We need a right-hand, five-finger robot hand for the catalogue, for research labs and small firms building humanoids, at about 300 a year. They want one that handles ordinary things and tools. It has to pinch 1 kg between thumb and finger and hold it as long as the task takes. The thumb should meet the index and the middle finger pad to pad, and the index must pull a drill's trigger with its knuckle held still. The other two fingers mostly wrap round handles. Every fingertip needs to feel contact. An unloaded fist in 2 seconds is fine. Use is indoors and dry, but people will bump it, so a finger should give way rather than snap.

Keep it near a large man's hand: palm up to 105 mm wide without the thumb, 210 mm from palm base to middle fingertip, and 900 g with its wrist mount. It goes on our arm's wrist. On one side that has an idler bearing with a 20 mm bore, 4 mm deep, and the cable comes through its centre. On the other is a driven output with a 19 mm core and six lobes, 6 mm wide and 31 mm across, in a 2.5 mm deep engagement. The hand's inner faces sit 48 mm apart, and the wrist's body, with edges rounded to 6 mm, reaches 30 mm from its axis toward the palm. The wrist's travel ends on a lug that the hand carries on the idler side: 15 mm wide, 3 mm high, 15.3 to 18.5 mm below the axis. The arm gives 24 V and CAN; stay within 60 W at peak. Its emergency stop cuts the 24 V. A lab must be able to take the hand off with a hex key and get at the insides itself.

This is a premium product: cost matters, but after function. We're a normal small robotics firm, with printers, a lathe, machining centres and an assembly bench, and we buy in sheet work, castings, mouldings, springs, plating, circuit boards, and catalogue motors and bearings.

The designer's answer:

**What 1 kg asks of a finger**

Two pads with a friction of 0.5 hold 1 kg with 9.81 / (2 x 0.5) = 9.8 N each. Hanging the whole kilogram on one pad of a straight finger is harder on the joints, so I size for that. The segments are 42 and 22.5 mm long and the pad's middle lies 19 mm up the tip. The knuckle then needs 9.81 x 83.5 mm = 0.82 N m and the middle joint 9.81 x 41.5 mm = 0.41 N m, both held for good.

**How many drives**

A hand with this freedom has 19 joints. One drive each would put seven more servos in the digits, and even the smallest, 28.4 mm between pins, is longer than the 22.5 mm middle segment. Six drives would be lighter, but the index finger's middle joint would then follow its knuckle, and it couldn't pull a trigger with the knuckle still.

I take twelve. Index and middle finger have spread, knuckle and middle-joint drives. Ring and little finger have one each, and a link bends their middle joint along with the knuckle. The thumb has four: roll, swing, base bend and middle joint. All five end joints follow through links.

**Where the drives sit**

Tendons from the forearm would lighten the hand, but they would have to cross a moving wrist whose one passage already carries the cable. Rotary motors in the joints don't fit either: even an 8 x 17 mm motor fills the finger's 17.5 mm width before it has any gears.

So every drive is a bought linear servo, with a brushless motor, gears and a roller screw of 0.3 mm lead. Ten sit in the palm and two in the thumb's base. Thrust is 2 pi x torque x ratio x 0.56 / lead. The knuckle servo's 2 mN m and 11:1 give 258 N, and the curl servo's 1 mN m and 28:1 give 328 N.

**Knuckle and middle joint**

The knuckle servo lies behind the frame and pushes a 10 mm crank on the first segment. Its least lever of 7.8 mm gives 2.01 N m. A 75 degree swing takes a chord of at most 12.2 mm from its 13 mm stroke.

The curl servo lies in front and pushes a bronze rocker that turns on the knuckle pin. From there a bronze link runs to the tail of the middle segment. The least lever on the middle joint is 1.83 mm, so it gives 0.60 N m. It needs 0.50: the 0.41 from above, and 9.81 x 19 mm x 0.51 = 0.10 because it also holds the end joint, whose link turns it about 0.51 degrees for each degree here. The price is that this thrust also opens the knuckle. With that counted, I estimate 212 of 258 N at the knuckle servo and 273 of 328 N at the curl servo in the worst poses, still to be tested. The lever grows toward the fist, so the controller lowers the thrust in step, to 95 N there.

In ring and little finger the link starts on a fixed knuckle instead of a rocker.

**Spread**

Index and middle finger stand on yokes that turn 13 degrees each way on a 5 mm pin in the frame. A short servo pushes each yoke's side arm: 160 N x 11.3 mm = 1.81 N m, against 9.81 x 100.5 mm = 0.99 N m for 1 kg held sideways on a straight finger. The yoke lands on the frame's shoulders at 14.5 degrees.

**A thumb that crosses the palm**

A drum lies across the palm in a 15 x 21 mm ball bearing and a bush, and rolls the thumb. The swing servo sits inside it and turns a bracket on the drum's clevis. The base bends on the bracket and holds its own two servos.

The base bend sees 9.81 x 81.5 mm = 0.80 N m on a stretched thumb and has 160 N x 6 mm = 0.96. The middle joint needs 0.50 N m, as in a finger, and has 160 N x 4.4 mm = 0.70. The pad stands up to 97 mm from the swing axis, which asks 0.95 N m of 211 N x 5.6 mm = 1.18. For the roll I estimate 1.02 of 1.31 N m.

**Metal, rubber and 300 hands a year**

There are 17 aluminium shapes. The most numerous, the middle and tip segments, come to 1,500 a year each. Casting dies for all of them wouldn't pay, and the bores would still need reaming, so they are milled from the solid and anodised. The fork, shells and thumb cover are 6061; the pieces that carry joint pins are 7075. Inside corners have cutter radii, often 1.6 or 2.1 mm for a 3 or 4 mm cutter.

Links and pad carriers are laser cut, and the link eyes reamed. Pads are moulded nitrile rubber. Most hardened joint pins run in bronze; the lightly loaded tip links are stainless steel and run straight on theirs. Where a bush's length sets the joint's play it is turned; elsewhere bought wrapped bushes have spare room behind them.

**A fork that closes round the wrist**

The idler spigot reaches 4 mm into the wrist and the key boss 2.5 mm. A one-piece fork would have to spring open by 6.5 mm to pass them. I split it instead. The cable half carries the frame on four M3 screws and has a tenon that reaches into the drive half. The drive half closes from the side on two M3 screws; with these out and the arm's plug pulled, the hand comes off. The bridge stands 32.5 mm above the wrist axis, with 6 mm fillets that follow the wrist's rounded edges. Below the axis, the cable half carries the lug that ends the wrist's travel.

**Wires through moving joints**

The arm's cable runs up a channel in the fork to a keyed socket for 24 V and CAN. One board under the back shell feeds ten servo leads, each through its own resettable fuse. A MOSFET on it blocks reversed leads. At 2.5 A, the whole 60 W, a series diode would turn 0.5 V x 2.5 A = 1.3 W into heat and could overheat; the MOSFET's 30 milliohms make 0.2 W. Each finger's touch lead passes behind the end joint's pin and in front of the middle joint's, so what one takes up the other gives back. A bow beside the knuckle servo covers knuckle and spread. The thumb's lead starts inside the drum, so the roll doesn't stretch it, and a bow behind the clevis serves the swing. A loop in the swing servo's lead to the board takes the roll.

**Assembly and repair**

Each finger's root is pinned together on the press and set on the frame, starting with the index finger. The thumb's root follows it, then the other fingers, the board and the fork's cable half. The palm shell goes on before the outer segments are pinned. Each joint is zeroed by running it open onto its stop at a tenth of its thrust. Three long M2 screws hold both shells; with them out and the hand open, the board, plugs and palm servos lie bare, except for the swing servo inside its drum.

**Check against the brief**

- Pinch 1 kg and hold it: to be tested. Rated torques cover it on paper, but the motors' heat in the closed palm and thumb must still be worked out. The base bend presses 0.96 / 0.0815 = 11.8 N with the thumb stretched, and I estimate 12 N for the finger in its worst pose, against 9.8.
- Thumb to index and middle finger, pad to pad: the joint ranges allow it; to be confirmed on the first hand. It doesn't reach the other two. Rolled and swung far at once it meets the heel of the palm, so the controller stops it short.
- Trigger pull with the knuckle still: possible by a separate middle-joint drive, but the force isn't shown. A straight finger's pad presses 0.60 / (0.0415 + 0.51 x 0.019) = 11.7 N, to be compared with real drills.
- Ring and little finger round handles: not shown. A fixed link sets how each one curls, so handles of several sizes must be tried.
- Touch at every fingertip: five arrays of 9 x 23 mm are there, but what they feel through 3 mm of rubber must be measured.
- Fist in 2 s: likely. The slowest joint takes 102 degrees at 61 degrees/s, 1.7 s, without run-up and friction, so the first servos must be timed.
- Size: to be confirmed. As drawn, the palm is 91.5 mm wide, and it is 187 mm from palm base to fingertip. Clutches and brakes lengthen the servos, and 210 - 187 = 23 mm are left for that; palm and thumb must still be drawn round them.
- 900 g: to be weighed. The pieces add up to about 790 g, which is the specified mass. Clutches, brakes and yielding parts come on top, and have 110 g between them.
- 24 V, 60 W: to be measured, and again with brakes. All twelve motors at peak would draw about 2.5 A, 60 W, which leaves no margin. So the controller caps the servos' total current at 2.2 A, 52.8 W. That costs 12% of the thrust when all push at their peak; their rated thrust takes only 2.5 / 1.25 = 2.0 A. Board and touch arrays need 0.6 W, and 60 - 52.8 - 0.6 = 6.6 W are left for the brakes.
- Giving way when bumped: not met yet. The screws should run back, but 10 degrees at the knuckle, 1.36 mm of stroke, takes 1.36 / 0.3 x 11 = 50 motor turns, too many in a blow. Each servo needs a slip clutch between gears and screw, to be bump-tested. No clutch helps ring and little finger sideways, or a straight finger pushed back onto its stop, so the fixed knuckles and the stops need a yielding or breakaway part, which isn't drawn yet, and those blows belong in the test too.
- Wrist fit: the sizes agree, with 48 mm between the faces and 2.5 mm over the wrist's body. Spigot and key are drawn without play, so their fits must be set from the wrist's tolerances.
- Removal and access: removal is met, with two screws, and three more open the palm. Only the knuckle servos come out on screws alone; changing any other means driving out pressed pins. Must a lab do that itself? Then screws have to replace those pins.
- Cost: not costed; servos, milling and moulds need quotes first.

Weak spots: the four servo sizes are specified for this hand and come from no catalogue, so their thrust and speed must be proved first. You buy catalogue motors: may a servo maker build these to order? There are no brakes, so the grip relaxes when the emergency stop cuts the power, and can drop a tool on someone. Every servo needs a motor brake that closes without power, even the spread, which a tool held sideways would push aside; it adds length, grams and watts, and is unproven for an 8 mm motor. Whether someone caught in the braked hand can pull free against the slip clutches must be tried. The joints are open and suit only dry rooms. The temperature of the board's MOSFET needs measuring in a long, hard grip. A stalled ring or little finger bends its 2 mm tail pin with an estimated 560 MPa, against some 2,000 MPa for steel at 60 HRC. The link's bronze eye then bears 440 / (2 x 2) = 110 MPa; if it wears in tests, the stall thrust must come down. The finger and tip pad moulds have upright shut-offs that will wear, and some screws stand close to a wall.

Clutches, brakes and yielding parts aren't in the model that follows yet. They hold up its release, as does a maker for the servos.

design.py (build123d, millimetres) builds the pieces and their assembly, and ends with product, the parts list, where each made piece names the folder of its shop programs. Its other words: bodies: what moves as one, the first standing still; joins: how the copies of a body hold; joints: a tree, each at 0 in the pose drawn; loops: pins that close a linkage; springs: their two ends; cables: drawn only; order: each copy with the way it comes from, and how far; show: about six seconds of the product at work; stands: false if it is held, hung or bolted down; mounted: what a wall, door or bench holds; part_of: the larger machine; yearly: how many are made in a year; spec: the ratings, loads, sizes and flows of such a product; drives: what moves each axis; tools: tool points with their payload. Part 1 of 3:

FILE: design.py
"""Right five-finger hand with 12 drives and 19 joints, on a split wrist fork."""

from bisect import bisect
from collections import defaultdict, namedtuple
from functools import cache
from itertools import accumulate
from math import acos, atan2, cos, degrees, hypot, pi, radians, sin, sqrt, tan

from build123d import *


# ---- Fits
PIN, PIN_OVER = 2, 0.01  # hardened pins, ground oversize, pressed into holes reamed 2 H6
BIG_PIN, BIG_PIN_OVER, BIG_PIN_HOLE = 3, 0.005, 2.99  # dowels ISO 8734 m6, pressed into holes reamed undersize
EYE, BIG_EYE = 2.04, 3.04  # reamed eye, running on its pin
BUSH, BUSH_L = 3, 2.4  # turned bush on a 2 mm pin
BIG_BUSH, BIG_BUSH_L, BIG_BUSH_SPARE = 4.5, 3, 0.3  # wrapped bush ISO 3547 on a 3 mm pin; it comes up to 0.25 longer, and has room for that behind it
SPREAD_PIN, SPREAD_PIN_HOLE, SPREAD_BUSH, SPREAD_BUSH_L = 5, 4.99, 6.5, 1.95  # the spread's dowel, and the turned bush in each cheek of the yoke
BUSH_PLAY, BUSH_LEAD = 0.06, (0.1, 0.3)  # of a turned bush on its pin; its bore closes 0.02 in its seat
BUSH_OVER = 0.02  # of each bush over its reamed seat
DRUM_SEAT, DRUM_JOURNAL = 20.98, 15.01  # bearing 6702, pressed in and on
# Shoulder screws: thread and its length, shoulder and its length
EYE_SCREW, CRANK_SCREW, THUMB_SCREW, TAIL_SCREW, ANCHOR_SCREW = (1.6, 3, 2, 5), (1.6, 3, 2, 6), (1.6, 3, 2, 12), (2, 3, 3, 6), (2, 3.5, 3, 10)
REAMER_LEAD = 0.6  # a reamed seat runs on past its shoulder
PLAY, LEAD_IN = 0.1, 0.3  # beside each lug; at the ends of pins and bushes and the mouths of their seats
CLEAR = {1.6: 1.8, 2: 2.2, 2.5: 2.7, 3: 3.4}  # clearance holes by thread

# ---- Wrist fork
WRIST_Z = ARM_R = 18.5
FORK_GAP = 48
BRIDGE_Z, BAND_Z, FORK_TOP = 51, 59.5, 63.5
BRIDGE_Y, BRIDGE_FILLET, BRIDGE_CHAMFER, BRIDGE_BLEND, TOP_INSET = 23, 6, 1.2, 10, 5
CABLE_ARM, DRIVE_ARM = (27.6, 33), (26.2, 31.5)  # outside of each arm, at its edge and at its crown
CHANNEL_W, CHANNEL_Z, CHANNEL_X, CHANNEL_FILLET = 23.5, (6.5, 57.5), -26, 2
IDLER_BORE, IDLER_RIM, SPIGOT_D, SPIGOT_L = 16, 1.5, 20, 4
CLIP_Z, LID_BOSS_Z = 37.5, (8.3, 55.7)
KEY_BOSS_D, KEY_BOSS_H, KEY_BOSS_EDGE, KEY_D, KEY_LOBE_W, KEY_LOBE_R, KEY_LOBES = 35, 2.5, 1.2, 19, 6, 15.5, 6
CROSS_SCREW_Y, CROSS_SCREW_Z, CROSS_SEAT, CROSS_LIP = 18.5, 55.2, 5, (11.5, 21.3)
CROSS_SCREWS = [(y, CROSS_SCREW_Z) for y in (-CROSS_SCREW_Y, CROSS_SCREW_Y)]
FOOT_SCREWS, FOOT_SCREW_HOLE = [(x, y) for x in (-14, 14) for y in (-6.75, 6.75)], 6.5
FOOT_X, FOOT_Y, FOOT_Z = 19, 10.5, (61.5, 66.7)  # the frame's foot
TENON_X, TENON_Y, TENON_Z = 20.5, 12.3, 56.5  # the cable half reaches into the drive half and carries the whole foot
LID_X = CHANNEL_X - 3
SOCKET, SOCKET_Z, SOCKET_WIRES_Z = (13, 2.8, 4.5), 52.2, 52.8  # width, height, depth; its mouth is flush with the channel's floor, and the arm's angled plug stands 2.5 on it
SUPPLY_WELL, SUPPLY_WAY, SUPPLY_FLOOR = (-25.1, -18.2, -7, 7), 2.9, 52  # the well behind it, through which the board's plug comes up; half width and floor of the slot for the wires

# ---- Palm. Rows: height, little-finger side, thumb side, radius of the front corner there, ball of the thumb and where it starts
PALM_FRONT, PALM_BACK, SEAM_Y, WALL = -22.5, 22.5, -2, 1.6
PALM_ROWS = [(67.5, -34.3, 33.3, 11.5, 0.3, 0), (73, -36.2, 35.2, 13, 1.2, 0), (80, -38.7, 37.2, 13.5, 2.9, 0), (95, -43, 39.4, 15, 3, 2), (104, -45.2, 40, 18, 2.4, 10),
             (112, -46.8, 41.6, 18, 0.8, 19), (121, -48, 42.9, 17.5, 0, 26), (130, -48.2, 43.3, 17.5, 0, 28), (139.5, -47.5, 43, 18, 0, 28)]
PALM_Z, PALM_FOOT_R, PALM_TOP_R, PALM_TOP_SLOPE, PALM_ARCH = (63.6, 145.7), 3.9, 6.2, 0.1, 0.0033
PALM_CORNER, BACK_CORNER, THENAR_RUN = 9, 7.5, 13
PALM_FLOOR, BACK_FLOOR, INSIDE_DRAFT = -19.5, 20.8, 0.8
NOTCH = [(14.2, 96.9), (19.3, 81.6), (24.2, 74.3), (48, 74.4), (48, 114), (40.4, 112), (33.9, 103.2)]
KNUCKLE_WINDOW = [(-43.6, -16), (-27.5, -16), (-25, -8), (42.2, -8), (42.2, 17.2), (-43.6, 17.2)]
POSTS, POST_D, POST_PILOT, POST_PILOT_L, SHELL_SEAT_Y = [(-24.3, 126), (20.7, 105.6), (-26.4, 81.9)], 5.6, 4.2, 1.3, 19.5
CORNER_HOLE, CORNER_HOLE_FLOOR = (32, 142), -19
PAD_OUTLINE = [(-38.2, 125), (-39.5, 118), (-37.4, 103), (-33.8, 89), (-31, 79.5), (-27.3, 74), (-21.5, 71.4), (-15, 71), (-9, 73.4), (-4.8, 79), (-0.6, 87.7), (5.6, 96.8),
               (14, 106.8), (24, 115.6), (28.8, 121), (29.8, 127.5), (26.8, 135.5), (20.5, 139.5), (4, 140.4), (-12.8, 138.2), (-23, 135.3), (-33, 130.5)]
PAD_DEPTH, PAD_T = 1.4, 1.7
RIB_CENTRE, RIB_FIRST, RIB_PITCH, RIBS, GROOVE_W, GROOVE_DEPTH = (29, 79), 33.6, 3.2, 16, 1.1, 0.8

# ---- Frame
FRAME_Y, FRAME_T, FRAME_LOW, COLUMN_RAISE = 4, 3, 69.5, 1
FRAME_FRONT, FRAME_BACK = FRAME_Y - FRAME_T / 2, FRAME_Y + FRAME_T / 2
KNUCKLE_OFF, ROCKER_OFF, ANCHOR_D = 10.5, 9.3, 7  # the rear balls of knuckle and curl servos, behind and before the frame's middle
KNUCKLE_DROP, ROCKER_DROP, SPREAD_DROP, ROCKER_SHIFT = 65, 58, 48.5, -3.3  # rear ends of the servos, below the knuckle and beside it
KNUCKLE_SHIFT = {"little": 3.3, "ring": 0, "middle": 0, "index": -4.3}  # the outer servos lean in with the palm's sides
SPREAD_WINDOW, RIB_T, RIB_H = (-4.8, 3.7), 3, 6
BOARD_X, BOARD_Z, BOARD_Y, BOARD_T, BOARD_CORNER = (-22.5, 30), (68, 88), 8.5, 1.2, 1.5
BOARD_SCREWS = [(x, z) for x in (BOARD_X[0] + 2.8, BOARD_X[1] - 2.8) for z in (FRAME_LOW + 2.8, BOARD_Z[1] - 2.8)]
SOCKET_ROWS = (("middle spread", "thumb roll", "middle curl", "index curl", "index spread"),
               ("little knuckle", "ring knuckle", "thumb swing", "middle knuckle", "index knuckle"))
SOCKETS = {name: (-12.25 + 8 * i, 85.2 - 5.3 * k) for k, row in enumerate(SOCKET_ROWS) for i, name in enumerate(row)}
SUPPLY_X, SUPPLY_PITCH, PLUG_H = -3, 2, 4.3
CABLE_HOLES, CABLE_HOLE_D, GROMMET_BORE, GROMMET_RIM = [(-0.75, 98.5), (21, 98)], 6.8, 6, (8, 0.5)  # the plugs pass

# ---- Fingers: x across, y toward the back of the finger, z along it; points are (y, z)
PITCH, LITTLE_X = 23.5, -36
FINGERS = {name: (LITTLE_X + k * PITCH, z) for k, (name, z) in enumerate((("little", 150), ("ring", 157), ("middle", 159.5), ("index", 161)))}
SHORT, LONG, MIDDLE_L, TIP_L = 36, 42, 22.5, 26.7
FIRST_W, FINGER_W, CROWN, BELLY, FULL = 18, 17.5, 8, -10.2, 2.6
LUG_R, LUG_IN, LUG_OUT = 3.4, 4.5, 6.65  # knuckle lugs
KNUCKLE_ROOF, KNUCKLE_STOP = 3.8, -2  # the first segment's roof lands on the yoke at this angle
LEAD_GROOVE = (-1.2, 3.6)  # over the top and down the back of the fixed knuckle; the fingertip's plug passes
CRANK, CRANK_R, CRANK_SEAT = (8.3, -5.6), 2.3, -3.25  # its screw's head lies on the little finger's side
GREASE_HOLE = (-7, 6.6)  # with the knuckle half bent, a grease needle reaches the curl link's root eye through here
TONGUE_R, TONGUE_W, TONGUE_SLOT = 5.2, 10, 5.2
BARREL_R, BARREL_W = 3.6, 12.4
TAIL, TAIL_LUG_R, TAIL_LUG_FOOT = (4.2, -5), 1.9, (5.5, -2)  # a lug carries the tail pin beside the curl link
CURL_ANCHOR, TIP_ANCHOR, TIP_CRANK = (-8.5, -0.6), (1.4, 3.1), (-4.7, -0.6)
LINK_T, LINK_X, LINK_R = 1.5, 1.75, 1.95
CURL_T, CURL_X, CURL_WAIST, CURL_BOW = 2, -1.5, 2.8, -0.6  # the curl link, and the eye of the thumb's curl servo in its place
TAIL_LUG_X = (CURL_X + CURL_T / 2 + PLAY, LINK_X - LINK_T / 2 - PLAY)
ROCKER_R, ROCKER_START, ROCKER_ENDS = 10, 10, (2.6, 2.1)  # radii at the knuckle pin and at its own pin
ROCKER_SLOT, ROCKER_WEB, ROCKER_BALL_X = (-2.55, 3.05), (-5.1, -1.9, -0.4), 1.25  # the web's ends and its underside
TIP_OVER = -12.5  # the end joint's angle on a straight finger
SPREAD_Z, SPREAD_ARM, SHOULDER_Z = -17, -PITCH / 2, -8.4
SPREAD_LUG, YOKE_GAP, YOKE_CHEEK, YOKE_R = (-0.95, 4.05), 0.2, 1.8, 4.8  # faces of the frame's lug; the bushes stand 0.15 into each gap
YOKE_FRONT, YOKE_BACK = SPREAD_LUG[0] - YOKE_GAP - YOKE_CHEEK, SPREAD_LUG[1] + YOKE_GAP + YOKE_CHEEK
YOKE_ROOF, SPREAD_STOP = 5.1, 14.5  # the roof of the yoke's slot lands on the frame at this angle
KNUCKLE_SCREWS, KNUCKLE_DOWEL, KNUCKLE_CHEEK = [(-3.3, -12.5), (3.3, -12.5)], (0, -17.8), 3
CORE_W, CORE_Y, CORE_R = 14.4, -7.2, 2  # under the finger pad
PAD_START = {SHORT: 8.2, LONG: 9.8}
CARRIER_W, CARRIER_T, CARRIER_START, CARRIER_END = 10.4, 1, {SHORT: 9.4, LONG: 12.6}, 13.2  # steel floor under the pad
# Rows: place along it, half width, back, belly, widest line
TIP_ROWS = [(0, 8.6, 7.6, -9.8, -0.5), (8, 8.6, 7.6, -9.5, -0.5), (14, 8.5, 7.6, -9.1, -0.4), (18, 8.3, 7.5, -8.1, 0.3), (21.4, 7.9, 7.4, -5.8, 1.6), (24.4, 7, 7.2, -2, 3.2), (25.9, 5.6, 7, 1.3, 4.3), (TIP_L, 3.6, 6.6, 3.6, 5.1)]
TIP_PARTING, COLLAR_Z = [(-2.7, 3), (-1.4, 7), (-0.6, 13), (1.4, 20.5), (5.4, TIP_L + 0.2)], 3
SEAT_W, SEAT_Y, NOSE_Z, NOSE_R, NOSE_TURN = 10, -5.9, 14, 9.6, 78  # the touch array's seat runs on round the tip's nose
ARRAY_W, ARRAY_T, ARRAY_Z, LEAD_R = 9, 0.5, 3.5, 3
SLEEVE_BORE, SLEEVE_HOLE, SLEEVE_Z, LEAD_POCKET = 1.2, 1.6, (1.8, 4.6), 4.4  # round the touch array's lead
SPRING_WIRE, SPRING_D, SPRING_X, SPRING_LEGS = 0.5, 4.6, (-6.1, -1.8), (7.3, 4.3)  # mean diameter, ends of the coil
SPRING_TURNS, SPRING_RATE, SPRING_PRELOAD = 7.5, 0.1, 60  # N mm a degree; degrees wound up on a straight finger
MIDDLE_ROOF = 3.9

# ---- Thumb. Root: x along the roll axis, z along the swing axis. Bracket: x outward from the swing axis
THUMB_ROOT, THUMB_TILT, SWING_Y = (29.2, -11.5, 88), 18, -5.6
SWING_CRANK, SWING_REAR = (-5.7, 5.6), -38.8
DRUM_D, DRUM_BORE, DRUM_X, DRUM_SLOT, BEARING_X = 14.9, 10.6, (-41.3, -12.6), 9.8, (-16.6, -50.7)
CAP_X, ROLL_R, ROLL_START, ROLL_ANCHOR = -46.7, 8.5, -34, (6.2, 38.9)
ROLL_X = (CAP_X + DRUM_X[0]) / 2
HOUSING_SCREWS, HOUSING_DOWELS = [(-15.2, -8.6), (-15.2, 6.3), (-49.7, 4.5), (-49.7, 27)], [(-15.2, -5), (-49.7, 15)]
HOUSING_BACK = FRAME_FRONT - THUMB_ROOT[1]
CLEVIS_LUGS, CLEVIS_R, WINDOW_H = [(3.25, 8.45), (-6.95, -3.25)], 4.2, 3.2
BRACKET_T, BRACKET_Z, HUB_R = 9, (-9.6, 13), 4.2
THUMB_HINGE, BEND_CRANK, BEND_PIN_HOLE_L = (17.3, -4.6), (11.2, 0.5), 7.8
PUNCH_HOLE, PUNCH_WAY = (12.2, -0.3), (-0.2, 1, 0.16)  # under the base's ear, to drive the crank pin out
CROSS_PINS = [(7.1, 9.5), (11, -14.7)]  # these two pins carry no load here
PEG, PEG_DIP = (22.4, -15.6), 18  # it lands on a rib in the cover and ends the base's opening
PEG_WAY = (cos(radians(PEG_DIP)), 0, -sin(radians(PEG_DIP)))
GROOVE, GROOVE_D = [(4, -5.1), (8, -5.3), (15.5, -10), (22, -10.7)], 2.1  # for the thumb's lead, in the bracket's back
BASE_ROWS = [(-7.5, 11.4, 13.6, -13, 0.5), (0, 11.8, 13.9, -14, 0.5), (11, 12, 14.1, -14, 0.5), (19, 11.7, 13.6, -12.4, 1), (26, 11.2, 12.9, -10, 1.5), (33, 10.2, 11.5, -6.6, 2)]
BASE_FULL, BASE_SEAM = 2.9, 4.7
BELLY_SLOT = (2.2, 14.8, 19.4)  # width and ends
THUMB_JOINT = (2.8, 40)
BEND_ANCHOR, CURL_REAR = (-3.8, 29.5), (5.8, 3.6)
TROUGH_Z, TROUGH_DROP = (5.4, 27.7), 3.3  # its floor follows the bend servo
BASE_LUG = (8.3, 8.1, 1.3, TROUGH_Z[0])  # half width, height and ends of the lugs that carry the curl servo's pin and locate the cover
THUMB_SCREW_X = THUMB_SCREW[3] - TONGUE_SLOT / 2 - 1
COVER_SCREWS, COVER_SEAT, COVER_ROOF, COVER_RIB = [(-8.2, -2.5), (-7.3, 29.7)], 7.2, 12.7, (10.2, 2.9, 6.3)  # the rib's height and ends

# ---- Bought linear servos
# A brushless motor turns a roller screw through gears. It doesn't lock itself: the motor holds a grip, up to the rated thrust for good and the peak for 5 seconds
Motor = namedtuple("Motor", "size torque rpm")  # mN m for good; without load
MOTOR_12, MOTOR_10, MOTOR_8 = Motor("12 x 18", 2, 27000), Motor("10 x 18", 1, 36000), Motor("8 x 17", 0.65, 36000)
VOLTS, SCREW_LEAD, EFFICIENCY, OVERLOAD = 24, 0.3, 0.7 * 0.8, 1.25  # of screw and gears; peak over rated


class Servo(namedtuple("Servo", "drawn_in stroke body end guide barrel motor beside drive ratio")):
    """Pin to pin drawn in, stroke, ends of the body, end of the rod's guide; diameters of guide, barrel and motor housing; how far the motor lies beside the screw; motor and gear ratio."""
    thrust = property(lambda s: round(2 * pi * s.drive.torque * s.ratio * EFFICIENCY / SCREW_LEAD))  # N
    peak = property(lambda s: round(OVERLOAD * s.thrust))
    speed = property(lambda s: round(s.drive.rpm / 60 / s.ratio * SCREW_LEAD, 1))  # mm/s without load
    amps = property(lambda s: round(OVERLOAD * s.drive.torque / 1000 * s.drive.rpm * pi / 30 / VOLTS, 2))  # in the motor, at peak thrust


LONG_SERVO = Servo(59, 13, (4.4, 40), 53, 4.4, 12, 12, 0, MOTOR_12, 11)  # knuckles: 258 N, 12.3 mm/s
CURL_SERVO = Servo(48.6, 20, (4.4, 30), 36, 6, 7, 10.6, 8.4, MOTOR_10, 28)  # middle joints of index and middle finger: 328 N, 6.4 mm/s
ROOT_SERVO = Servo(32.8, 12, (2.6, 20.5), 27.2, 6, 7, 10.4, 8.7, MOTOR_10, 18)  # thumb roll and swing: 211 N, 10 mm/s
SHORT_SERVO = Servo(28.4, 11, (2.3, 23), 23, 6.4, 6.4, 8.4, 7, MOTOR_8, 21)  # spread, thumb bend and thumb curl: 160 N, 8.6 mm/s
BUS_SOCKET, BUS_PITCH = (5.4, 1.8, 4), 0.8  # keyed, four poles, on the servos' cases; the plug is 4.4 x 1.4
TOUCH_SOCKET, BEND_SOCKET, CURL_SOCKETS = (7.2, 0, 26), (6.5, 10.7, 10), (4.9, 1.9, 14.5)  # the middle of each one's back, on its case
CURL_CLOCK, SPREAD_CLOCK, THUMB_CLOCK = 245, -22, 36  # where the motor lies, from the pin's axis
ROD_D, PLAIN_EYE, PLAIN_EYE_T = 3, 2.1, 2
ROD_BALL, REAR_BALL = (4.4, 3.4, 2.9, 1.8), (5.4, 4, 3.6, 2.4)  # diameter and width of the ball, radius and thickness of its eye
EYE_HEAD = PLAIN_EYE_T / 2 + 0.15  # from a plain eye's middle to the head of its screw

POSE = {"little": (0, 63, None), "ring": (0, 62, None), "middle": (-2, 67, 84.5), "index": (-2, 34.3, 75)}
THUMB_POSE = (6, 15, 32.7, 27)
SPREAD_MAX, KNUCKLE_MAX, LINKED_MAX, CURL_MAX = 13, 75, 72, 102
ROLL_MAX, SWING_MAX, LEAN, THUMB_CURL_MAX = 78, 91, (30.5, 75.5), 72


# ---- Planes, sketches and linkage sums

def side(x):
    """Sketch plane (y, z) at x; it extrudes toward +x."""
    return Plane.YZ.offset(x)


def front(y):
    """Sketch plane (x, z) at y; it extrudes toward -y."""
    return Plane.XZ.offset(-y)


def level(z):
    return Plane.XY.offset(z)


def profile(*corners):
    """A polygon; a third number rounds that corner."""
    if sum(a[0] * b[1] - a[1] * b[0] for a, b in zip(corners, corners[1:] + corners[:1])) < 0:
        corners = corners[::-1]
    with BuildSketch() as sketch:
        Polygon(*[c[:2] for c in corners], align=None)
        for c in corners:
            if len(c) > 2 and c[2]:
                fillet(sketch.vertices().sort_by_distance((*c[:2], 0))[0], c[2])
    return sketch.sketch


def rect(u0, u1, v0, v1, r=0):
    return profile((u0, v0, r), (u1, v0, r), (u1, v1, r), (u0, v1, r))


def discs(d, *centres):
    with BuildSketch() as sketch:
        with Locations(*centres):
            Circle(d / 2)
    return sketch.sketch


def spun(*points):
    """A half section (r, z) that is turned about z."""
    return Plane.XZ * profile(*points)


def mouths(part, d, *planes):
    """The rims of the holes of one size, where they open in these planes."""
    rims = part.edges().filter_by(GeomType.CIRCLE).filter_by(lambda e: abs(e.radius - d / 2) < 0.001)
    return [e for e in rims if any(abs(p.to_local_coords(e @ 0.3).Z) + abs(p.to_local_coords(e.arc_center).Z) < 0.001 for p in planes)]


def lever(a, ra, b, rb):
    """Two circles and the tangents between them."""
    way, far = atan2(b[1] - a[1], b[0] - a[0]), hypot(b[0] - a[0], b[1] - a[1])
    off = atan2(sqrt(far ** 2 - (ra - rb) ** 2), ra - rb)
    on = lambda c, r, t: (c[0] + r * cos(way + t), c[1] + r * sin(way + t))
    with BuildSketch() as sketch:
        with BuildLine():
            Line(on(a, ra, -off), on(b, rb, -off))
            ThreePointArc(on(b, rb, -off), on(b, rb, 0), on(b, rb, off))
            Line(on(b, rb, off), on(a, ra, off))
            ThreePointArc(on(a, ra, off), on(a, ra, pi), on(a, ra, -off))
        make_face()
    return sketch.sketch


def oval(half, back, belly, widest, full=FULL):
    """The section of a finger: a superellipse."""
    points = []
    for k in range(28):
        t = 2 * pi * k / 28 - pi / 2
        r = (abs(cos(t)) ** full + abs(sin(t)) ** full) ** (-1 / full)
        points.append((half * r * cos(t), widest + r * sin(t) * (back - widest if sin(t) > 0 else widest - belly), 0))
    return Face(Wire([Edge.make_spline(points, periodic=True, parameters=list(range(29)))]))


def even(rows, count):
    """Rows at even steps, on curves through the given ones that never overshoot them."""
    steps = [hypot(b[0] - a[0], max(abs(v - u) for u, v in zip(a[1:4], b[1:4]))) for a, b in zip(rows, rows[1:])]
    rates = [[(v - u) / h for u, v in zip(a, b)] for a, b, h in zip(rows, rows[1:], steps)]
    slopes = [rates[0], *([2 * p * q / (p + q) if p * q > 0 else 0 for p, q in zip(a, b)] for a, b in zip(rates, rates[1:])), rates[-1]]
    run, out = [0, *accumulate(steps)], []
    for i in range(count):
        s = run[-1] * i / (count - 1)
        k = min(bisect(run, s) - 1, len(steps) - 1)
        t, h = (s - run[k]) / steps[k], steps[k]
        out.append([(1 + 2 * t) * (1 - t) ** 2 * a + t * (1 - t) ** 2 * h * p + t * t * (3 - 2 * t) * b + t * t * (t - 1) * h * q for a, b, p, q in zip(rows[k], rows[k + 1], slopes[k], slopes[k + 1])])
    return out


def limb(rows, full=FULL, wall=0):
    """A smooth body along z through oval rows."""
    return Solid.make_loft([(level(z) * oval(half - wall, back - wall, belly + wall, widest, full)).outer_wire() for z, half, back, belly, widest in even(rows, 12)])


def turned(p, angle):
    a = radians(angle)
    return p[0] * cos(a) - p[1] * sin(a), p[0] * sin(a) + p[1] * cos(a)


def span(a, b):
    return hypot(a[0] - b[0], a[1] - b[1])


def shifted(p, by):
    return p[0] + by[0], p[1] + by[1]


def root(miss, low, high):
    for _ in range(50):
        mid = (low + high) / 2
        low, high = (mid, high) if miss(mid) * miss(low) > 0 else (low, mid)
    return low


def rocker_pin(angle):
    return turned((-ROCKER_R, 0), -angle)


TIP_LINK_L = span(TIP_ANCHOR, shifted(turned(TIP_CRANK, TIP_OVER), (0, MIDDLE_L)))
TIP_LINK = (TIP_LINK_L, 2.2, -0.4, 3)  # length, waist, bow and where it lies
CURL_LINK_L = {SHORT: span(CURL_ANCHOR, shifted(TAIL, (0, SHORT))), LONG: span(rocker_pin(ROCKER_START), shifted(TAIL, (0, LONG)))}


def tip_angle(curl):
    return root(lambda a: span(turned(TIP_ANCHOR, -curl), shifted(turned(TIP_CRANK, a), (0, MIDDLE_L))) - TIP_LINK_L, -20, 70)


def linked_curl(knuckle):
    return root(lambda a: span(turned(CURL_ANCHOR, -knuckle), shifted(turned(TAIL, a), (0, SHORT))) - CURL_LINK_L[SHORT], -5, 115)


def rocker_angle(curl):
    """From the palm side of the first segment toward its tip."""
    return root(lambda a: span(rocker_pin(a), shifted(turned(TAIL, curl), (0, LONG))) - CURL_LINK_L[LONG], -20, 98)


ROOT = Pos(*THUMB_ROOT) * Rot(0, -THUMB_TILT, 0)


def tilted(p):
    """A point (x, z) of the thumb's root, on the frame."""
    return shifted(turned(p, THUMB_TILT), THUMB_ROOT[::2])


def knuckle_anchor(name):
    x, z = FINGERS[name]
    return x + KNUCKLE_SHIFT[name], z - KNUCKLE_DROP


def rocker_anchor(name):
    x, z = FINGERS[name]
    return x + ROCKER_SHIFT, z - ROCKER_DROP


def spread_anchor(name):
    x, z = FINGERS[name]
    return x + SPREAD_ARM, z - SPREAD_DROP


SPREADING, LINKED = ("middle", "index"), ("little", "ring")
CUT, KEEP = Mode.SUBTRACT, Mode.INTERSECT


# ---- Wrist fork

def fork_plan(arm, inset=0):
    """Half of the bridge from above."""
    edge, crown = arm
    with BuildSketch() as plan:
        with BuildLine():
            corner, apex = (edge - inset * 0.6, ARM_R - inset * 0.75), BRIDGE_Y - inset
            TangentArc((0, -apex), (corner[0], -corner[1]), tangent=(1, 0))
            ThreePointArc((corner[0], -corner[1]), (crown - inset, 0), corner)
            TangentArc((0, apex), corner, tangent=(1, 0))
            Line((0, apex), (0, -apex))
        make_face()
        fillet(plan.vertices().group_by(Axis.X)[-1], BRIDGE_BLEND - inset)
    return plan.sketch


def fork_half(arm):
    """One arm and half of the bridge, on the +x side."""
    inner, plan = FORK_GAP / 2, fork_plan(arm)
    with BuildPart() as half:
        extrude(level(WRIST_Z) * plan, BAND_Z - WRIST_Z, dir=(0, 0, 1))
        loft([level(BAND_Z) * plan, level(FORK_TOP) * fork_plan(arm, TOP_INSET)], ruled=True)
        extrude(front(0) * profile((-1, 0), (inner, 0), (inner, BRIDGE_Z, BRIDGE_FILLET), (-1, BRIDGE_Z)), 30, both=True, mode=CUT)
        chamfer(half.edges().filter_by_position(Axis.Z, BRIDGE_Z - 0.01, BRIDGE_Z + 0.01).filter_by(GeomType.CIRCLE), BRIDGE_CHAMFER)
        for s in (-1, 1):  # the arm's flanks, which swell into the bridge
            extrude(side(0) * profile((s * ARM_R, 0), (s * ARM_R, BRIDGE_Z - 7, 12), (s * (ARM_R + 2.2), BRIDGE_Z), (s * 30, BRIDGE_Z), (s * 30, 0)), 40, mode=CUT)
        revolve(half.faces().sort_by(Axis.Z)[0] & level(WRIST_Z) * rect(inner, 40, -ARM_R, 0), Axis((0, 0, WRIST_Z), (1, 0, 0)), 180)  # the arm's domed end
        extrude(level(BRIDGE_Z - 1) * discs(FOOT_SCREW_HOLE, *[p for p in FOOT_SCREWS if p[0] > 0]), TENON_Z - BRIDGE_Z + 1, mode=CUT)
    return half.part


def tenon_plan(play=0):
    """Its round corners lead it in."""
    x, y = TENON_X + play, TENON_Y + play
    return profile((0, -y), (x, -y, 3.3), (x, y, 3.3), (0, y))


@cache
def make_fork_cable_half():
    inner, (wide, high, deep) = -FORK_GAP / 2, SOCKET
    with BuildPart() as half:
        add(mirror(fork_half(CABLE_ARM), Plane.YZ, mode=Mode.PRIVATE))
        extrude(level(TENON_Z) * tenon_plan(), FORK_TOP - TENON_Z)
        extrude(side(inner) * discs(SPIGOT_D, (0, WRIST_Z)), SPIGOT_L)
        chamfer(mouths(half, SPIGOT_D, side(inner + SPIGOT_L)), 0.5)
        with BuildSketch(side(inner)):  # lug that ends the wrist's travel
            add(discs(2 * ARM_R, (0, WRIST_Z)))
            add(rect(-7.5, 7.5, -1, 3.2), mode=KEEP)
        extrude(amount=3)
        with BuildPart(mode=CUT) as channel:  # for the arm's cable, with a clip and two bosses for a lid
            extrude(side(CHANNEL_X) * lever((0, CHANNEL_Z[0] + CHANNEL_W / 2), CHANNEL_W / 2, (0, CHANNEL_Z[1] - CHANNEL_W / 2), CHANNEL_W / 2), -10)
            fillet(channel.edges().group_by(Axis.X)[-1], CHANNEL_FILLET)
        extrude(side(CHANNEL_X - 1) * discs(IDLER_BORE, (0, WRIST_Z)), 10, mode=CUT)
        fillet(mouths(half, IDLER_BORE, side(CHANNEL_X)), IDLER_RIM)
        for z, s in zip(LID_BOSS_Z, (-1, 1)):
            extrude(side(CHANNEL_X + IDLER_RIM) * profile((-4.6, z + 2 * s), (-4.6, z + 0.9 * s), (-2.6, z + 1.2 * s, 1.3), (-1.5, z - 2 * s, 1.8), (1.5, z - 2 * s, 1.8), (2.6, z + 1.2 * s, 1.3), (4.6, z + 0.9 * s), (4.6, z + 2 * s)), -3 - IDLER_RIM)
        extrude(side(CHANNEL_X) * rect(2.5, CHANNEL_W / 2 + 0.2, CLIP_Z - 1, CLIP_Z + 1), -2.5)
        extrude(side(CHANNEL_X) * rect(5, 8.2, CLIP_Z - 2, CLIP_Z + 2), -3, mode=CUT)
        extrude(side(LID_X) * discs(1.25, *[(0, z) for z in LID_BOSS_Z]), CHANNEL_X - LID_X, mode=CUT)
        with BuildSketch(side(CHANNEL_X + deep)):  # window into the bridge, which is the seat of the hand's socket
            with Locations((0, SOCKET_Z)):
                RectangleRounded(wide + 0.1, high + 0.1, 1.05)
        extrude(amount=LID_X - CHANNEL_X - deep, mode=CUT)
        extrude(level(FOOT_Z[0]) * rect(-FOOT_X - 0.05, FOOT_X + 0.05, -FOOT_Y - 0.05, FOOT_Y + 0.05, 2.1), 5, mode=CUT)  # pilot for the frame's foot
        with BuildSketch(level(SUPPLY_FLOOR)):  # well and slot are open at the top, and the leads are laid in
            add(rect(*SUPPLY_WELL, 2.1))
            add(profile((SUPPLY_WELL[1], -SUPPLY_WAY - 1), (SUPPLY_WELL[1] + 0.5, -SUPPLY_WAY), (SUPPLY_X + 1.5, -SUPPLY_WAY, 2.1), (SUPPLY_X + 1.5, SUPPLY_WAY, 2.1),
                        (SUPPLY_WELL[1] + 0.5, SUPPLY_WAY), (SUPPLY_WELL[1], SUPPLY_WAY + 1)))
        extrude(amount=12, mode=CUT)
        extrude(level(TENON_Z + 1) * rect(SUPPLY_X - 8, SUPPLY_X + 5, -SUPPLY_WAY, FOOT_Y + 0.05, 2.1), 12, mode=CUT)
        extrude(level(TENON_Z) * discs(CLEAR[3], *FOOT_SCREWS), 10, mode=CUT)
        extrude(side(0) * discs(3, *CROSS_SCREWS), -6.5, mode=CUT)  # M3
    return half.part


@cache
def make_fork_drive_half():
    inner = FORK_GAP / 2
    with BuildPart() as half:
        add(fork_half(DRIVE_ARM))
        extrude(side(inner) * discs(KEY_BOSS_D, (0, WRIST_Z)), -KEY_BOSS_H)
        fillet(mouths(half, KEY_BOSS_D, side(inner - KEY_BOSS_H)), KEY_BOSS_EDGE)
        with BuildSketch(side(inner)):  # pocket that keys onto the wrist drive's output
            with Locations((0, WRIST_Z)):
                Circle(KEY_D / 2)
                with PolarLocations(KEY_LOBE_R / 2, KEY_LOBES):
                    RectangleRounded(KEY_LOBE_R, KEY_LOBE_W, 1.6)
        extrude(amount=-KEY_BOSS_H, mode=CUT)
        extrude(level(TENON_Z - 0.05) * tenon_plan(0.05), 10, mode=CUT)
        for x, y in FOOT_SCREWS[2:]:  # it slides past the heads of the foot's screws
            extrude(level(TENON_Z) * rect(-1, x, y - 3.05, y + 3.05), -3.3, mode=CUT)
        extrude(side(0) * discs(CLEAR[3], *CROSS_SCREWS), CROSS_SEAT, mode=CUT)
        extrude(side(CROSS_SEAT) * discs(6.2, *CROSS_SCREWS), 30, mode=CUT)
        for y in (-CROSS_LIP[1], CROSS_LIP[1]):  # the thin lips where the seats break out are cut back
            revolve(Pos(0, y, CROSS_SCREW_Z) * profile((CROSS_LIP[0], 0), (35, 0), (35, 2.5), (CROSS_LIP[0], 2.5, 2.45)), Axis((0, y, CROSS_SCREW_Z), (1, 0, 0)), mode=CUT)
    return half.part


# ---- Palm

def palm_section(z, x0, x1, inset, corner, ball, start, top, arch, inside):
    """A rounded box, as a spline on its control points; the ball of the thumb swells its front. The inside narrows away from the seam."""
    left, right, near, far = x0 + inset, x1 - inset, PALM_FRONT + inset, PALM_BACK - inset
    if inside:
        near, ball = near + (PALM_FLOOR - 0.1 - PALM_FRONT - WALL) * min(max((14.6 - inset) / 8, 0), 1), 0
    a, b, c = (max(r - inset * 0.7, 3.2 if inside else 2.5) for r in (PALM_CORNER, corner, BACK_CORNER))
    turn = lambda x, y, r, u, v: [(x + r * (p * u[0] + q * v[0]), y + r * (p * u[1] + q * v[1])) for p, q in ((1.25, 0), (0.6, 0), (0.21, 0.21), (0, 0.6), (0, 1.25))]
    d = INSIDE_DRAFT * inside
    points = [(0, far), *turn(left + d, far, c, (1, 0), (0, -1)), (left, -4 if inside else 0), *turn(left + d, near, a, (0, 1), (1, 0))]
    points += [(left + d + 1.25 * a + (right - 1.25 * b - left - d - 1.25 * a) * k / 8, near) for k in range(1, 8)]
    points += [*turn(right, near, b, (-1, 0), (0, 1)), (right, min(5, far - 1.25 * c - 0.5) if inside else 5), *turn(right, far, c, (0, -1), (-1, 0))]
    ease = lambda t: (u := min(max(t, 0), 1)) * u * (3 - 2 * u)
    drop = lambda x, y: 0.3 if inside and x < 0 < y else ease(-y / 20)
    poles = [(x, y - ball * ease((x - start) / THENAR_RUN) * ease(-y / 18), z + top * (PALM_TOP_SLOPE * x - arch * x * x * drop(x, y))) for x, y in points]
    return Wire([Edge.make_bspline(poles, range(len(poles) + 1), 3, periodic=True)])


@cache
def palm_body(wall=0):
    low, high, first, last = PALM_Z[0] + wall, PALM_Z[1], PALM_ROWS[0], PALM_ROWS[-1]
    arc = [radians(a) for a in (20, 40, 60, 80)]
    rows = [(low + PALM_FOOT_R * (1 - sin(a) / sin(arc[-1])), first[1] + 1.2 * sin(a), first[2] - 1.2 * sin(a), wall + PALM_FOOT_R * (1 - cos(a)), first[3], first[4] * cos(a), 0, 0, 0) for a in arc[::-1]]
    rows += [(max(z, low + PALM_FOOT_R), x0, x1, wall, corner, ball, start, max((z - 104) / (last[0] - 104), 0), PALM_ARCH) for z, x0, x1, corner, ball, start in PALM_ROWS]
    rows += [(high - PALM_TOP_R + (PALM_TOP_R - wall) * sin(a) / sin(arc[-1]), last[1] + 0.8 * sin(a), last[2], wall + (PALM_TOP_R - wall) * (1 - cos(a)), *last[3:], 1, PALM_ARCH) for a in arc]
    rows += [(high + 0.3 - wall, last[1] + 0.8, last[2], 14.6, 10, 0, 0, 1, 0)]
    return Solid.make_loft([palm_section(*row, wall > 0) for row in even(rows, 46)])


@cache
def palm_skin():
    """Both shells in one, with their openings."""
    with BuildPart() as skin:
        add(palm_body())
        with BuildPart(mode=CUT):
            add(palm_body(WALL))
            extrude(front(BACK_FLOOR) * rect(-60, 60, 55, 160), BACK_FLOOR - PALM_FLOOR, mode=KEEP)
            extrude(front(BACK_FLOOR) * discs(POST_D + 10.4, *POSTS), BACK_FLOOR - PALM_FLOOR)  # a flat floor round each post
        extrude(level(60) * rect(-FOOT_X - 0.2, FOOT_X + 0.2, -FOOT_Y - 0.2, FOOT_Y + 0.2), 6.5, mode=CUT)
        extrude(level(131) * profile(*[(*p, 3.1) for p in KNUCKLE_WINDOW]), 25, mode=CUT)
        extrude(front(8) * profile((*NOTCH[0], 2.1), (*NOTCH[1], 6), (*NOTCH[2], 2.1), *NOTCH[3:5], (*NOTCH[5], 3.1), NOTCH[6]), 40, mode=CUT)
    return skin.part


def pad_outline(grow=0):
    middle = [sum(p[k] for p in PAD_OUTLINE) / len(PAD_OUTLINE) for k in (0, 1)]
    with BuildSketch() as outline:
        with BuildLine():
            Spline(*[tuple(v + (v - m) * grow / span(p, middle) for v, m in zip(p, middle)) for p in PAD_OUTLINE], periodic=True)
        make_face()
    return outline.sketch


@cache
def make_palm_shell():
    with BuildPart() as shell:
        add(palm_skin())
        split(bisect_by=front(SEAM_Y), keep=Keep.TOP)
        extrude(front(PALM_FRONT + PAD_DEPTH) * pad_outline(0.2), 6, dir=(0, -1, 0), mode=CUT)
        extrude(ROOT * (side(-18.4) * discs(24.4, (0, 0))), 16, mode=CUT)  # room for the thumb's bearing
        extrude(front(CORNER_HOLE_FLOOR) * discs(2.1, CORNER_HOLE), 5, mode=CUT)
        extrude(front(FRAME_FRONT) * discs(POST_D, *POSTS), FRAME_FRONT - PALM_FLOOR)
        extrude(front(FRAME_FRONT) * discs(POST_PILOT - 0.05, *POSTS), -POST_PILOT_L)
        extrude(front(FRAME_FRONT + POST_PILOT_L) * discs(2, *POSTS), 5.5, mode=CUT)  # M2
    return shell.part


@cache
def make_back_shell():
    with BuildPart() as shell:
        add(palm_skin())
        split(bisect_by=front(SEAM_Y), keep=Keep.BOTTOM)
        extrude(front(BACK_FLOOR) * discs(POST_D, *POSTS), BACK_FLOOR - FRAME_BACK)
        extrude(front(FRAME_BACK) * discs(POST_PILOT - 0.05, *POSTS), POST_PILOT_L)
        extrude(front(PALM_BACK + 1) * discs(CLEAR[2], *POSTS), 25, mode=CUT)
        extrude(front(PALM_BACK + 1) * discs(4.1, *POSTS), PALM_BACK + 1 - SHELL_SEAT_Y, mode=CUT)
    return shell.part


@cache
def make_palm_pad():
    face = PALM_FRONT + PAD_DEPTH - PAD_T
    with BuildPart() as pad:
        extrude(front(PALM_FRONT + PAD_DEPTH) * pad_outline(), PAD_T, dir=(0, -1, 0))
        for k in range(RIBS):
            r = RIB_FIRST + k * RIB_PITCH
            groove = profile((r - GROOVE_W / 2 - 0.1, face - 0.2), (r - 0.2, face + GROOVE_DEPTH), (r + 0.2, face + GROOVE_DEPTH), (r + GROOVE_W / 2 + 0.1, face - 0.2))
            revolve(Pos(RIB_CENTRE[0], 0, RIB_CENTRE[1]) * Rot(0, -60, 0) * groove, Axis((RIB_CENTRE[0], 0, RIB_CENTRE[1]), (0, -1, 0)), 150, mode=CUT)
    return pad.part


def frame_outline():
    """A column for each finger; the spread servos lie in the gaps between the longer ones, whose shoulders are the spread's stops."""
    top, (left, right) = [], SPREAD_WINDOW
    shoulder = lambda u: SPREAD_Z + YOKE_ROOF / cos(radians(SPREAD_STOP)) - abs(u) * tan(radians(SPREAD_STOP))
    for name, outer in (("index", 6.3), ("middle", left - SPREAD_ARM)):
        x, z = FINGERS[name]
        gap, floor = spread_anchor(name)
        top += [(x + outer, z + SPREAD_Z - 9, 3), *[(x + u, z + shoulder(u), r) for u, r in ((6, 0.5), (3, 0), (-3, 0), (-6, 0.5))],
                (gap + right, z + SPREAD_Z - 9, 3), (gap + right, floor - 3, 3.1), (gap + left, floor - 3, 3.1)]
    (ring_x, ring_z), (little_x, little_z) = FINGERS["ring"], FINGERS["little"]
    step = (ring_x + little_x) / 2
    top += [(top[-1][0], ring_z + SHOULDER_Z, 1), (step + 5, ring_z + SHOULDER_Z, 1), (step + 5, 138, 3.1), (step - 5, 138, 1.6), (step - 5, little_z + SHOULDER_Z, 0.5), (little_x - LUG_OUT, little_z + SHOULDER_Z, 1)]
    return profile((-FOOT_X, FOOT_Z[1] - 1), (FOOT_X, FOOT_Z[1] - 1), (FOOT_X, FRAME_LOW, 2.2), (30, FRAME_LOW, 2), (30, 89, 3.1), (35.5, 94, 3), (38.5, 102.5, 3), *top,
                   (-43, 112, 10), (-38, 90, 10), (-32.2, FRAME_LOW, 2), (-FOOT_X, FRAME_LOW, 2.2))


def knuckle_holes(points):
    return [shifted(p, FINGERS[name]) for name in LINKED for p in points]

@cache
def make_frame():
    half_ball, (_, thread, _, shoulder) = REAR_BALL[1] / 2, ANCHOR_SCREW
    rear, fore, seat = FRAME_Y + KNUCKLE_OFF - half_ball, FRAME_Y - ROCKER_OFF + half_ball, FRAME_Y - EYE_HEAD + EYE_SCREW[3]
    behind, before, spread = [knuckle_anchor(n) for n in FINGERS], [rocker_anchor(n) for n in SPREADING], [spread_anchor(n) for n in SPREADING]
    pivots, lug, sunk = [shifted((0, SPREAD_Z), FINGERS[n]) for n in SPREADING], [FRAME_Y + y for y in SPREAD_LUG], shoulder - 2 * half_ball + 0.1
    outline, raised = frame_outline(), FRAME_BACK + COLUMN_RAISE
    with BuildPart() as frame:
        extrude(front(FRAME_Y) * outline, FRAME_T / 2, both=True)
        extrude(front(raised) * (outline & rect(0, 45, 110, 160)), COLUMN_RAISE)  # the two spreading fingers' columns are thicker
        extrude(front(lug[1]) * (outline & discs(2 * YOKE_R + 0.8, *pivots)), lug[1] - raised)
        for x, z in pivots:
            extrude(front(lug[0]) * rect(x - 9, x + 9, z - YOKE_R - 1.5, z + 6), 2, mode=CUT)
        for x, z in knuckle_holes([(0, -24)]):  # ribs against the pull of the other two
            extrude(front(FRAME_FRONT) * rect(x - RIB_T / 2, x + RIB_T / 2, 114 if x > LITTLE_X else 90, z, 1.4), RIB_H)
        extrude(level(FOOT_Z[0]) * rect(-FOOT_X, FOOT_X, -FOOT_Y, FOOT_Y, 2.2), FOOT_Z[1] - FOOT_Z[0])
        chamfer(frame.edges().group_by(Axis.Z)[0], LEAD_IN)
        extrude(front(rear) * discs(ANCHOR_D, *behind), rear - FRAME_Y)
        extrude(front(FRAME_Y) * discs(ANCHOR_D, *before), FRAME_Y - fore)
        for name in SPREADING:
            extrude(front(raised) * lever(rocker_anchor(name), ANCHOR_D / 2, knuckle_anchor(name), ANCHOR_D / 2), COLUMN_RAISE)
        extrude(front(BOARD_Y) * discs(4.4, *BOARD_SCREWS), BOARD_Y - FRAME_Y)
        for x, z in spread:  # bridge behind each spread servo's eye
            extrude(front(seat) * rect(x - 6, x + 4.7, z - 3.4, z + 2.1, 1), seat - FRAME_Y - PLAIN_EYE_T / 2 - 0.05)
        extrude(front(seat) * discs(3.6, *spread), -EYE_SCREW[1])
        extrude(ROOT * (front(HOUSING_BACK + 1.3) * rect(DRUM_X[0] - 1, BEARING_X[0] - 1.3, -4.2, 6.5, 2.1)), 2, mode=CUT)  # the swing servo's motor passes here
        # Each screw's shoulder bears in the frame, not its thread
        extrude(front(seat) * discs(PIN, *spread), 4, mode=CUT)
        extrude(front(seat) * discs(1.6, *spread), -4, mode=CUT)  # M1.6
        for face, way, places in ((rear, 1, behind), (fore, -1, before)):
            extrude(front(face) * discs(BIG_PIN, *places), way * sunk, mode=CUT)
            extrude(front(face) * discs(2, *places), way * (sunk + thread + 1), mode=CUT)  # M2
        extrude(front(BOARD_Y) * discs(2, *BOARD_SCREWS), 7, mode=CUT)  # M2
        extrude(front(lug[1]) * discs(SPREAD_PIN_HOLE, *pivots), lug[1] - lug[0], mode=CUT)
        for d, places in ((2.5, knuckle_holes(KNUCKLE_SCREWS)), (BIG_PIN_HOLE, knuckle_holes([KNUCKLE_DOWEL])), (POST_PILOT, POSTS),
                          (CLEAR[2], [tilted(p) for p in HOUSING_SCREWS]), (EYE, [tilted(p) for p in HOUSING_DOWELS]), (CABLE_HOLE_D, CABLE_HOLES)):
            extrude(front(FRAME_BACK) * discs(d, *places), FRAME_T, mode=CUT)
        chamfer([*mouths(frame, SPREAD_PIN_HOLE, front(lug[1])), *mouths(frame, BIG_PIN, front(rear), front(fore)), *mouths(frame, POST_PILOT, front(FRAME_FRONT), front(FRAME_BACK)),
                 *mouths(frame, BIG_PIN_HOLE, front(FRAME_FRONT)), *mouths(frame, EYE, front(FRAME_FRONT))], LEAD_IN)
        extrude(level(FOOT_Z[0]) * discs(3, *FOOT_SCREWS), FOOT_Z[1] - FOOT_Z[0], mode=CUT)  # M3
        extrude(level(FOOT_Z[0]) * rect(SUPPLY_X - 7, SUPPLY_X + 7, 7.5, 12), FOOT_Z[1] - FOOT_Z[0], mode=CUT)  # the supply's plug passes
    return frame.part


@cache
def make_controller_board():  # its x is the hand's x, its y the hand's -z
    with BuildPart() as board:
        extrude(rect(*BOARD_X, -BOARD_Z[1], -BOARD_Z[0], BOARD_CORNER), BOARD_T)
        extrude(discs(CLEAR[2], *[(x, -z) for x, z in BOARD_SCREWS]), BOARD_T, mode=CUT)
    return board.part


# ---- Fingers

@cache
def make_spread_yoke():
    pivot, arm, roof = (0, SPREAD_Z), (SPREAD_ARM, SPREAD_Z), SPREAD_Z + YOKE_ROOF
    near, far, eye = SPREAD_LUG[0] - YOKE_GAP, SPREAD_LUG[1] + YOKE_GAP, PLAIN_EYE_T / 2 + 0.15
    stop = [turned((KNUCKLE_ROOF, z), KNUCKLE_STOP) for z in (-8.3, -1.2)]
    with BuildPart() as yoke:
        with BuildSketch(front(0)):
            add(profile((-LUG_OUT, LUG_R), (-LUG_OUT, SPREAD_Z), (0, SPREAD_Z), (4, SPREAD_Z - 2.5), (LUG_OUT, roof - 3, 2), (LUG_OUT, LUG_R)))
            add(lever(pivot, YOKE_R, arm, 2.3))
            add(rect(-LUG_IN, LUG_IN, -9, 8, 1.6), mode=CUT)
        extrude(amount=8, both=True)
        with BuildSketch(side(0)):
            Circle(LUG_R)
            add(profile((YOKE_FRONT, 0), (YOKE_FRONT, -25), (YOKE_BACK, -25), (YOKE_BACK, -11), *stop, (LUG_R, 0)))
        extrude(amount=20, both=True, mode=KEEP)
        extrude(level(roof) * profile((-20, near), (20, near), (20, far), (-8.2, far, 1.1), (-8.2, eye), (-20, eye)), -12, mode=CUT)  # for the frame's lug and the spread servo's eye
        extrude(front(near) * rect(-LUG_IN, LUG_IN, roof - 0.3, 0, 1.6), LUG_R, mode=CUT)  # the rocker swings in here
        extrude(side(0) * discs(BIG_BUSH, (0, 0)), LUG_OUT, both=True, mode=CUT)
        extrude(front(0) * (discs(SPREAD_BUSH, pivot) + discs(PIN, arm)), 8, both=True, mode=CUT)
        chamfer([*mouths(yoke, BIG_BUSH, side(LUG_OUT), side(-LUG_OUT)), *mouths(yoke, SPREAD_BUSH, front(YOKE_FRONT), front(YOKE_BACK)), *mouths(yoke, PIN, front(YOKE_BACK))], LEAD_IN)
    return yoke.part


@cache
def make_fixed_knuckle():
    face, fork = -FRAME_T / 2, 3
    with BuildPart() as knuckle:
        with BuildSketch(side(0)):
            Circle(LUG_R)
            add(profile((LUG_R, 0), (-LUG_R, 0), (-LUG_R, -7), (face - KNUCKLE_CHEEK, -9), (face - KNUCKLE_CHEEK, -21.5), (face, -21.5), (face, SHOULDER_Z), (LUG_R, SHOULDER_Z)))
        extrude(amount=LUG_OUT, both=True)
        extrude(side(CURL_X) * lever(CURL_ANCHOR, 2.3, (-0.3, -1.5), 3), fork, both=True)
        extrude(side(CURL_X) * rect(-12, -5.2, -5, 5), CURL_T / 2 + PLAY, both=True, mode=CUT)
        extrude(front(-face) * rect(*LEAD_GROOVE, SHOULDER_Z - 1, 5), -3, mode=CUT)
        extrude(front(-LUG_R) * rect(*LEAD_GROOVE, -1.2, 8, 1.6), -6, mode=CUT)
        extrude(side(0) * (discs(BIG_BUSH, (0, 0)) + discs(PIN, CURL_ANCHOR)), LUG_OUT, both=True, mode=CUT)
        extrude(front(face) * (discs(CLEAR[2.5], *KNUCKLE_SCREWS) + discs(BIG_EYE, KNUCKLE_DOWEL)), KNUCKLE_CHEEK, mode=CUT)
        chamfer([*mouths(knuckle, BIG_BUSH, side(LUG_OUT), side(-LUG_OUT)), *mouths(knuckle, PIN, side(CURL_X - fork)), *mouths(knuckle, BIG_EYE, front(face - KNUCKLE_CHEEK))], LEAD_IN)
    return knuckle.part


def tongue(at, neck):
    """The lug that a middle segment turns on, from the side."""
    y, z = at
    return discs(2 * TONGUE_R, at) + rect(y - 3.8, y + 2.6, z - neck, z)


def finger_pad_side(length):
    start = PAD_START[length]
    return profile((-11, start), (-2.5, start + 2.4, 3), (-1.2, start + 6.3), (-1.2, length), (-11, length))


def first_side(length):
    """The first segment's shell from the side: ears at the knuckle, and a chamfer that clears the middle segment's hoop."""
    return profile((9, -2), (2.5, -4.4, 4), (-4.2, -4.2, 3.5), (-6.4, 0.6, 1.2), (-4.6, 4.2, 1.6), (-11, 4.6), (-11, length - 13.2), (-6.2, length - 12.4), (-4, length - 10.2), (0.5, length - 7.9), (9, length - 7.6))


def finger_core():
    return rect(-CORE_W / 2, CORE_W / 2, CORE_Y, 5, CORE_R)


def pad_hollow():
    """The pad lies on the core's flanks and on its carrier."""
    return finger_core() + rect(-CARRIER_W / 2, CARRIER_W / 2, CORE_Y - CARRIER_T, 0)


@cache
def make_first_segment(length):
    ears, (_, thread, _, shoulder) = LUG_OUT + PLAY, CRANK_SCREW
    with BuildPart() as first:
        extrude(level(-6) * oval(FIRST_W / 2, CROWN, BELLY, -0.5), length + 6, dir=(0, 0, 1))
        extrude(side(0) * first_side(length), 10, both=True, mode=KEEP)
        with BuildPart(mode=CUT):  # seat of the pad
            extrude(side(0) * finger_pad_side(length), 10, both=True)
            extrude(finger_core(), length + 1, mode=CUT)
        extrude(side(0) * tongue((0, length), 12), TONGUE_W / 2, both=True)
        extrude(side(CRANK_SEAT) * lever(CRANK, CRANK_R, (6.4, 0.4), 1.5), thread + shoulder)
        extrude(front(KNUCKLE_ROOF) * rect(-ears, ears, -12, 4.9, 1.85), 15, mode=CUT)  # room for the knuckle
        extrude(front(6.1) * rect(-4.4, 4.4, 2, length - 11, 2.1), 17, mode=CUT)
        extrude(front(6.1) * rect(-LUG_IN - PLAY, LUG_IN + PLAY, 2, ROCKER_R + 4, 2.1), 17, mode=CUT)  # room for the rocker, or for the fixed knuckle's fork
        extrude(front(6.1) * rect(-TONGUE_SLOT / 2, TONGUE_SLOT / 2, length - 14, length + 6), 17, mode=CUT)
        extrude(front(11) * rect(-ROD_BALL[1] / 2 - 0.05, ROD_BALL[1] / 2 + 0.05, -12, 0.8, 1.6), 11, mode=CUT)
        extrude(side(0) * (discs(BIG_PIN_HOLE, (0, 0)) + discs(BUSH, (0, length)) + discs(PIN, GREASE_HOLE)), 10, both=True, mode=CUT)
        extrude(side(CRANK_SEAT) * discs(PIN, CRANK), shoulder + REAMER_LEAD, mode=CUT)  # the screw's shoulder bears in both cheeks
        extrude(side(0) * discs(1.6, CRANK), 10, mode=CUT)  # M1.6
        extrude(side(0) * discs(EYE, shifted(TIP_ANCHOR, (0, length))), 6, both=True, mode=CUT)
        chamfer([*mouths(first, BUSH, side(TONGUE_W / 2), side(-TONGUE_W / 2)), *mouths(first, PIN, side(CRANK_SEAT))], LEAD_IN)
    return first.part


def make_long_first_segment():
    return make_first_segment(LONG)


def make_short_first_segment():
    return make_first_segment(SHORT)


@cache
def make_finger_pad(length):
    with BuildPart() as pad:
        extrude(oval(FIRST_W / 2, CROWN, BELLY, -0.5), length, dir=(0, 0, 1))
        extrude(side(0) * (finger_pad_side(length) & first_side(length)), 10, both=True, mode=KEEP)
        extrude(pad_hollow(), length, mode=CUT)
    return pad.part


def make_long_finger_pad():
    return make_finger_pad(LONG)


def make_short_finger_pad():
    return make_finger_pad(SHORT)


def carrier_outline(length):
    return rect(CARRIER_START[length], length - CARRIER_END, -CARRIER_W / 2, CARRIER_W / 2, 0.5)


def make_pad_carrier(length):  # it closes the link's channel under the pad
    with BuildPart() as carrier:
        extrude(carrier_outline(length), CARRIER_T)
    return carrier.part


def make_long_pad_carrier():
    return make_pad_carrier(LONG)


def make_short_pad_carrier():
    return make_pad_carrier(SHORT)


@cache
def make_middle_segment():
    fork, mouth, hood = TONGUE_W / 2 + PLAY, BARREL_W / 2 + PLAY, MIDDLE_L - 1.2
    (left, right), (nose, heel), flank = TAIL_LUG_X, [v - TAIL_LUG_R for v in TAIL], FINGER_W / 2
    with BuildPart() as middle:
        extrude(level(-8) * oval(FINGER_W / 2, CROWN, BELLY, -0.5), MIDDLE_L + 13, dir=(0, 0, 1))
        with BuildSketch(side(0)):
            add(profile((9, -7.7), (3.4, -7.2, 8), (-5.5, -4, 5), (-7.9, 6, 1.6), (-11, 8.6), (-11, 11.2), (-BARREL_R, 15.2, 1.6), (-BARREL_R, MIDDLE_L), (BARREL_R, MIDDLE_L), (BARREL_R, hood), (9, hood)))
            add(discs(2 * BARREL_R, (0, MIDDLE_L)))
        extrude(amount=10, both=True, mode=KEEP)
        extrude(front(5.5) * rect(-fork, fork, -12, 6.8, 2.1), 17, mode=CUT)
        extrude(front(6.6) * rect(left - 3.2, left, -12, 0, 1.55), 5, mode=CUT)  # room for the curl link's eye
        extrude(side(left) * profile((7, heel), (nose, heel, 1.5), (nose, TAIL[1] + 1.1, 1), TAIL_LUG_FOOT, (7, TAIL_LUG_FOOT[1])), right - left)
        extrude(front(MIDDLE_ROOF) * rect(-mouth, mouth, 14.3, 32, 1.6), 15, mode=CUT)
        extrude(level(4) * profile((-fork, -8.8, 3.6), (fork, -8.8, 3.6), (fork, MIDDLE_ROOF, 2.1), (-fork, MIDDLE_ROOF, 2.1)), 14, mode=CUT)  # through the hoop
        extrude(side(0) * discs(PIN, (0, 0), (0, MIDDLE_L), TAIL), 10, both=True, mode=CUT)
        for z in (0, MIDDLE_L):  # lead-ins of the two joint pins, in the curved flanks
            for s in (-1, 1):
                revolve(Pos(0, 0, z) * profile((s * (flank - LEAD_IN - 0.2), PIN / 2 - 0.2), (s * (flank + 0.2), PIN / 2 + LEAD_IN + 0.2), (s * (flank + 0.2), 0), (s * (flank - LEAD_IN - 0.2), 0)), Axis((0, 0, z), (1, 0, 0)), mode=CUT)
    return middle.part


@cache
def tip_body():
    return limb(TIP_ROWS)


def tip_pad_side():
    with BuildSketch() as pad:
        with BuildLine():
            Spline(*TIP_PARTING)
            Polyline(TIP_PARTING[-1], (TIP_PARTING[-1][0], TIP_L + 1), (-12, TIP_L + 1), (-12, COLLAR_Z), TIP_PARTING[0])
        make_face()
    return pad.sketch


def seat_side(start, out=0):
    """The touch array's seat from the side; out: how far from it."""
    centre = (SEAT_Y + NOSE_R, NOSE_Z)
    nose = [shifted(turned((-NOSE_R - out, 0), -a), centre) for a in (0, NOSE_TURN / 2, NOSE_TURN)]
    with BuildSketch() as seat:
        with BuildLine():
            ThreePointArc(*nose)
            Polyline(nose[2], (centre[0] + 1, nose[2][1]), (centre[0] + 1, start), (SEAT_Y - out, start), nose[0])
        make_face()
    return seat.sketch


def tip_core():
    return side(0) * seat_side(COLLAR_Z - 1)


def array_pocket():
    return side(0) * seat_side(COLLAR_Z - 1, ARRAY_T)
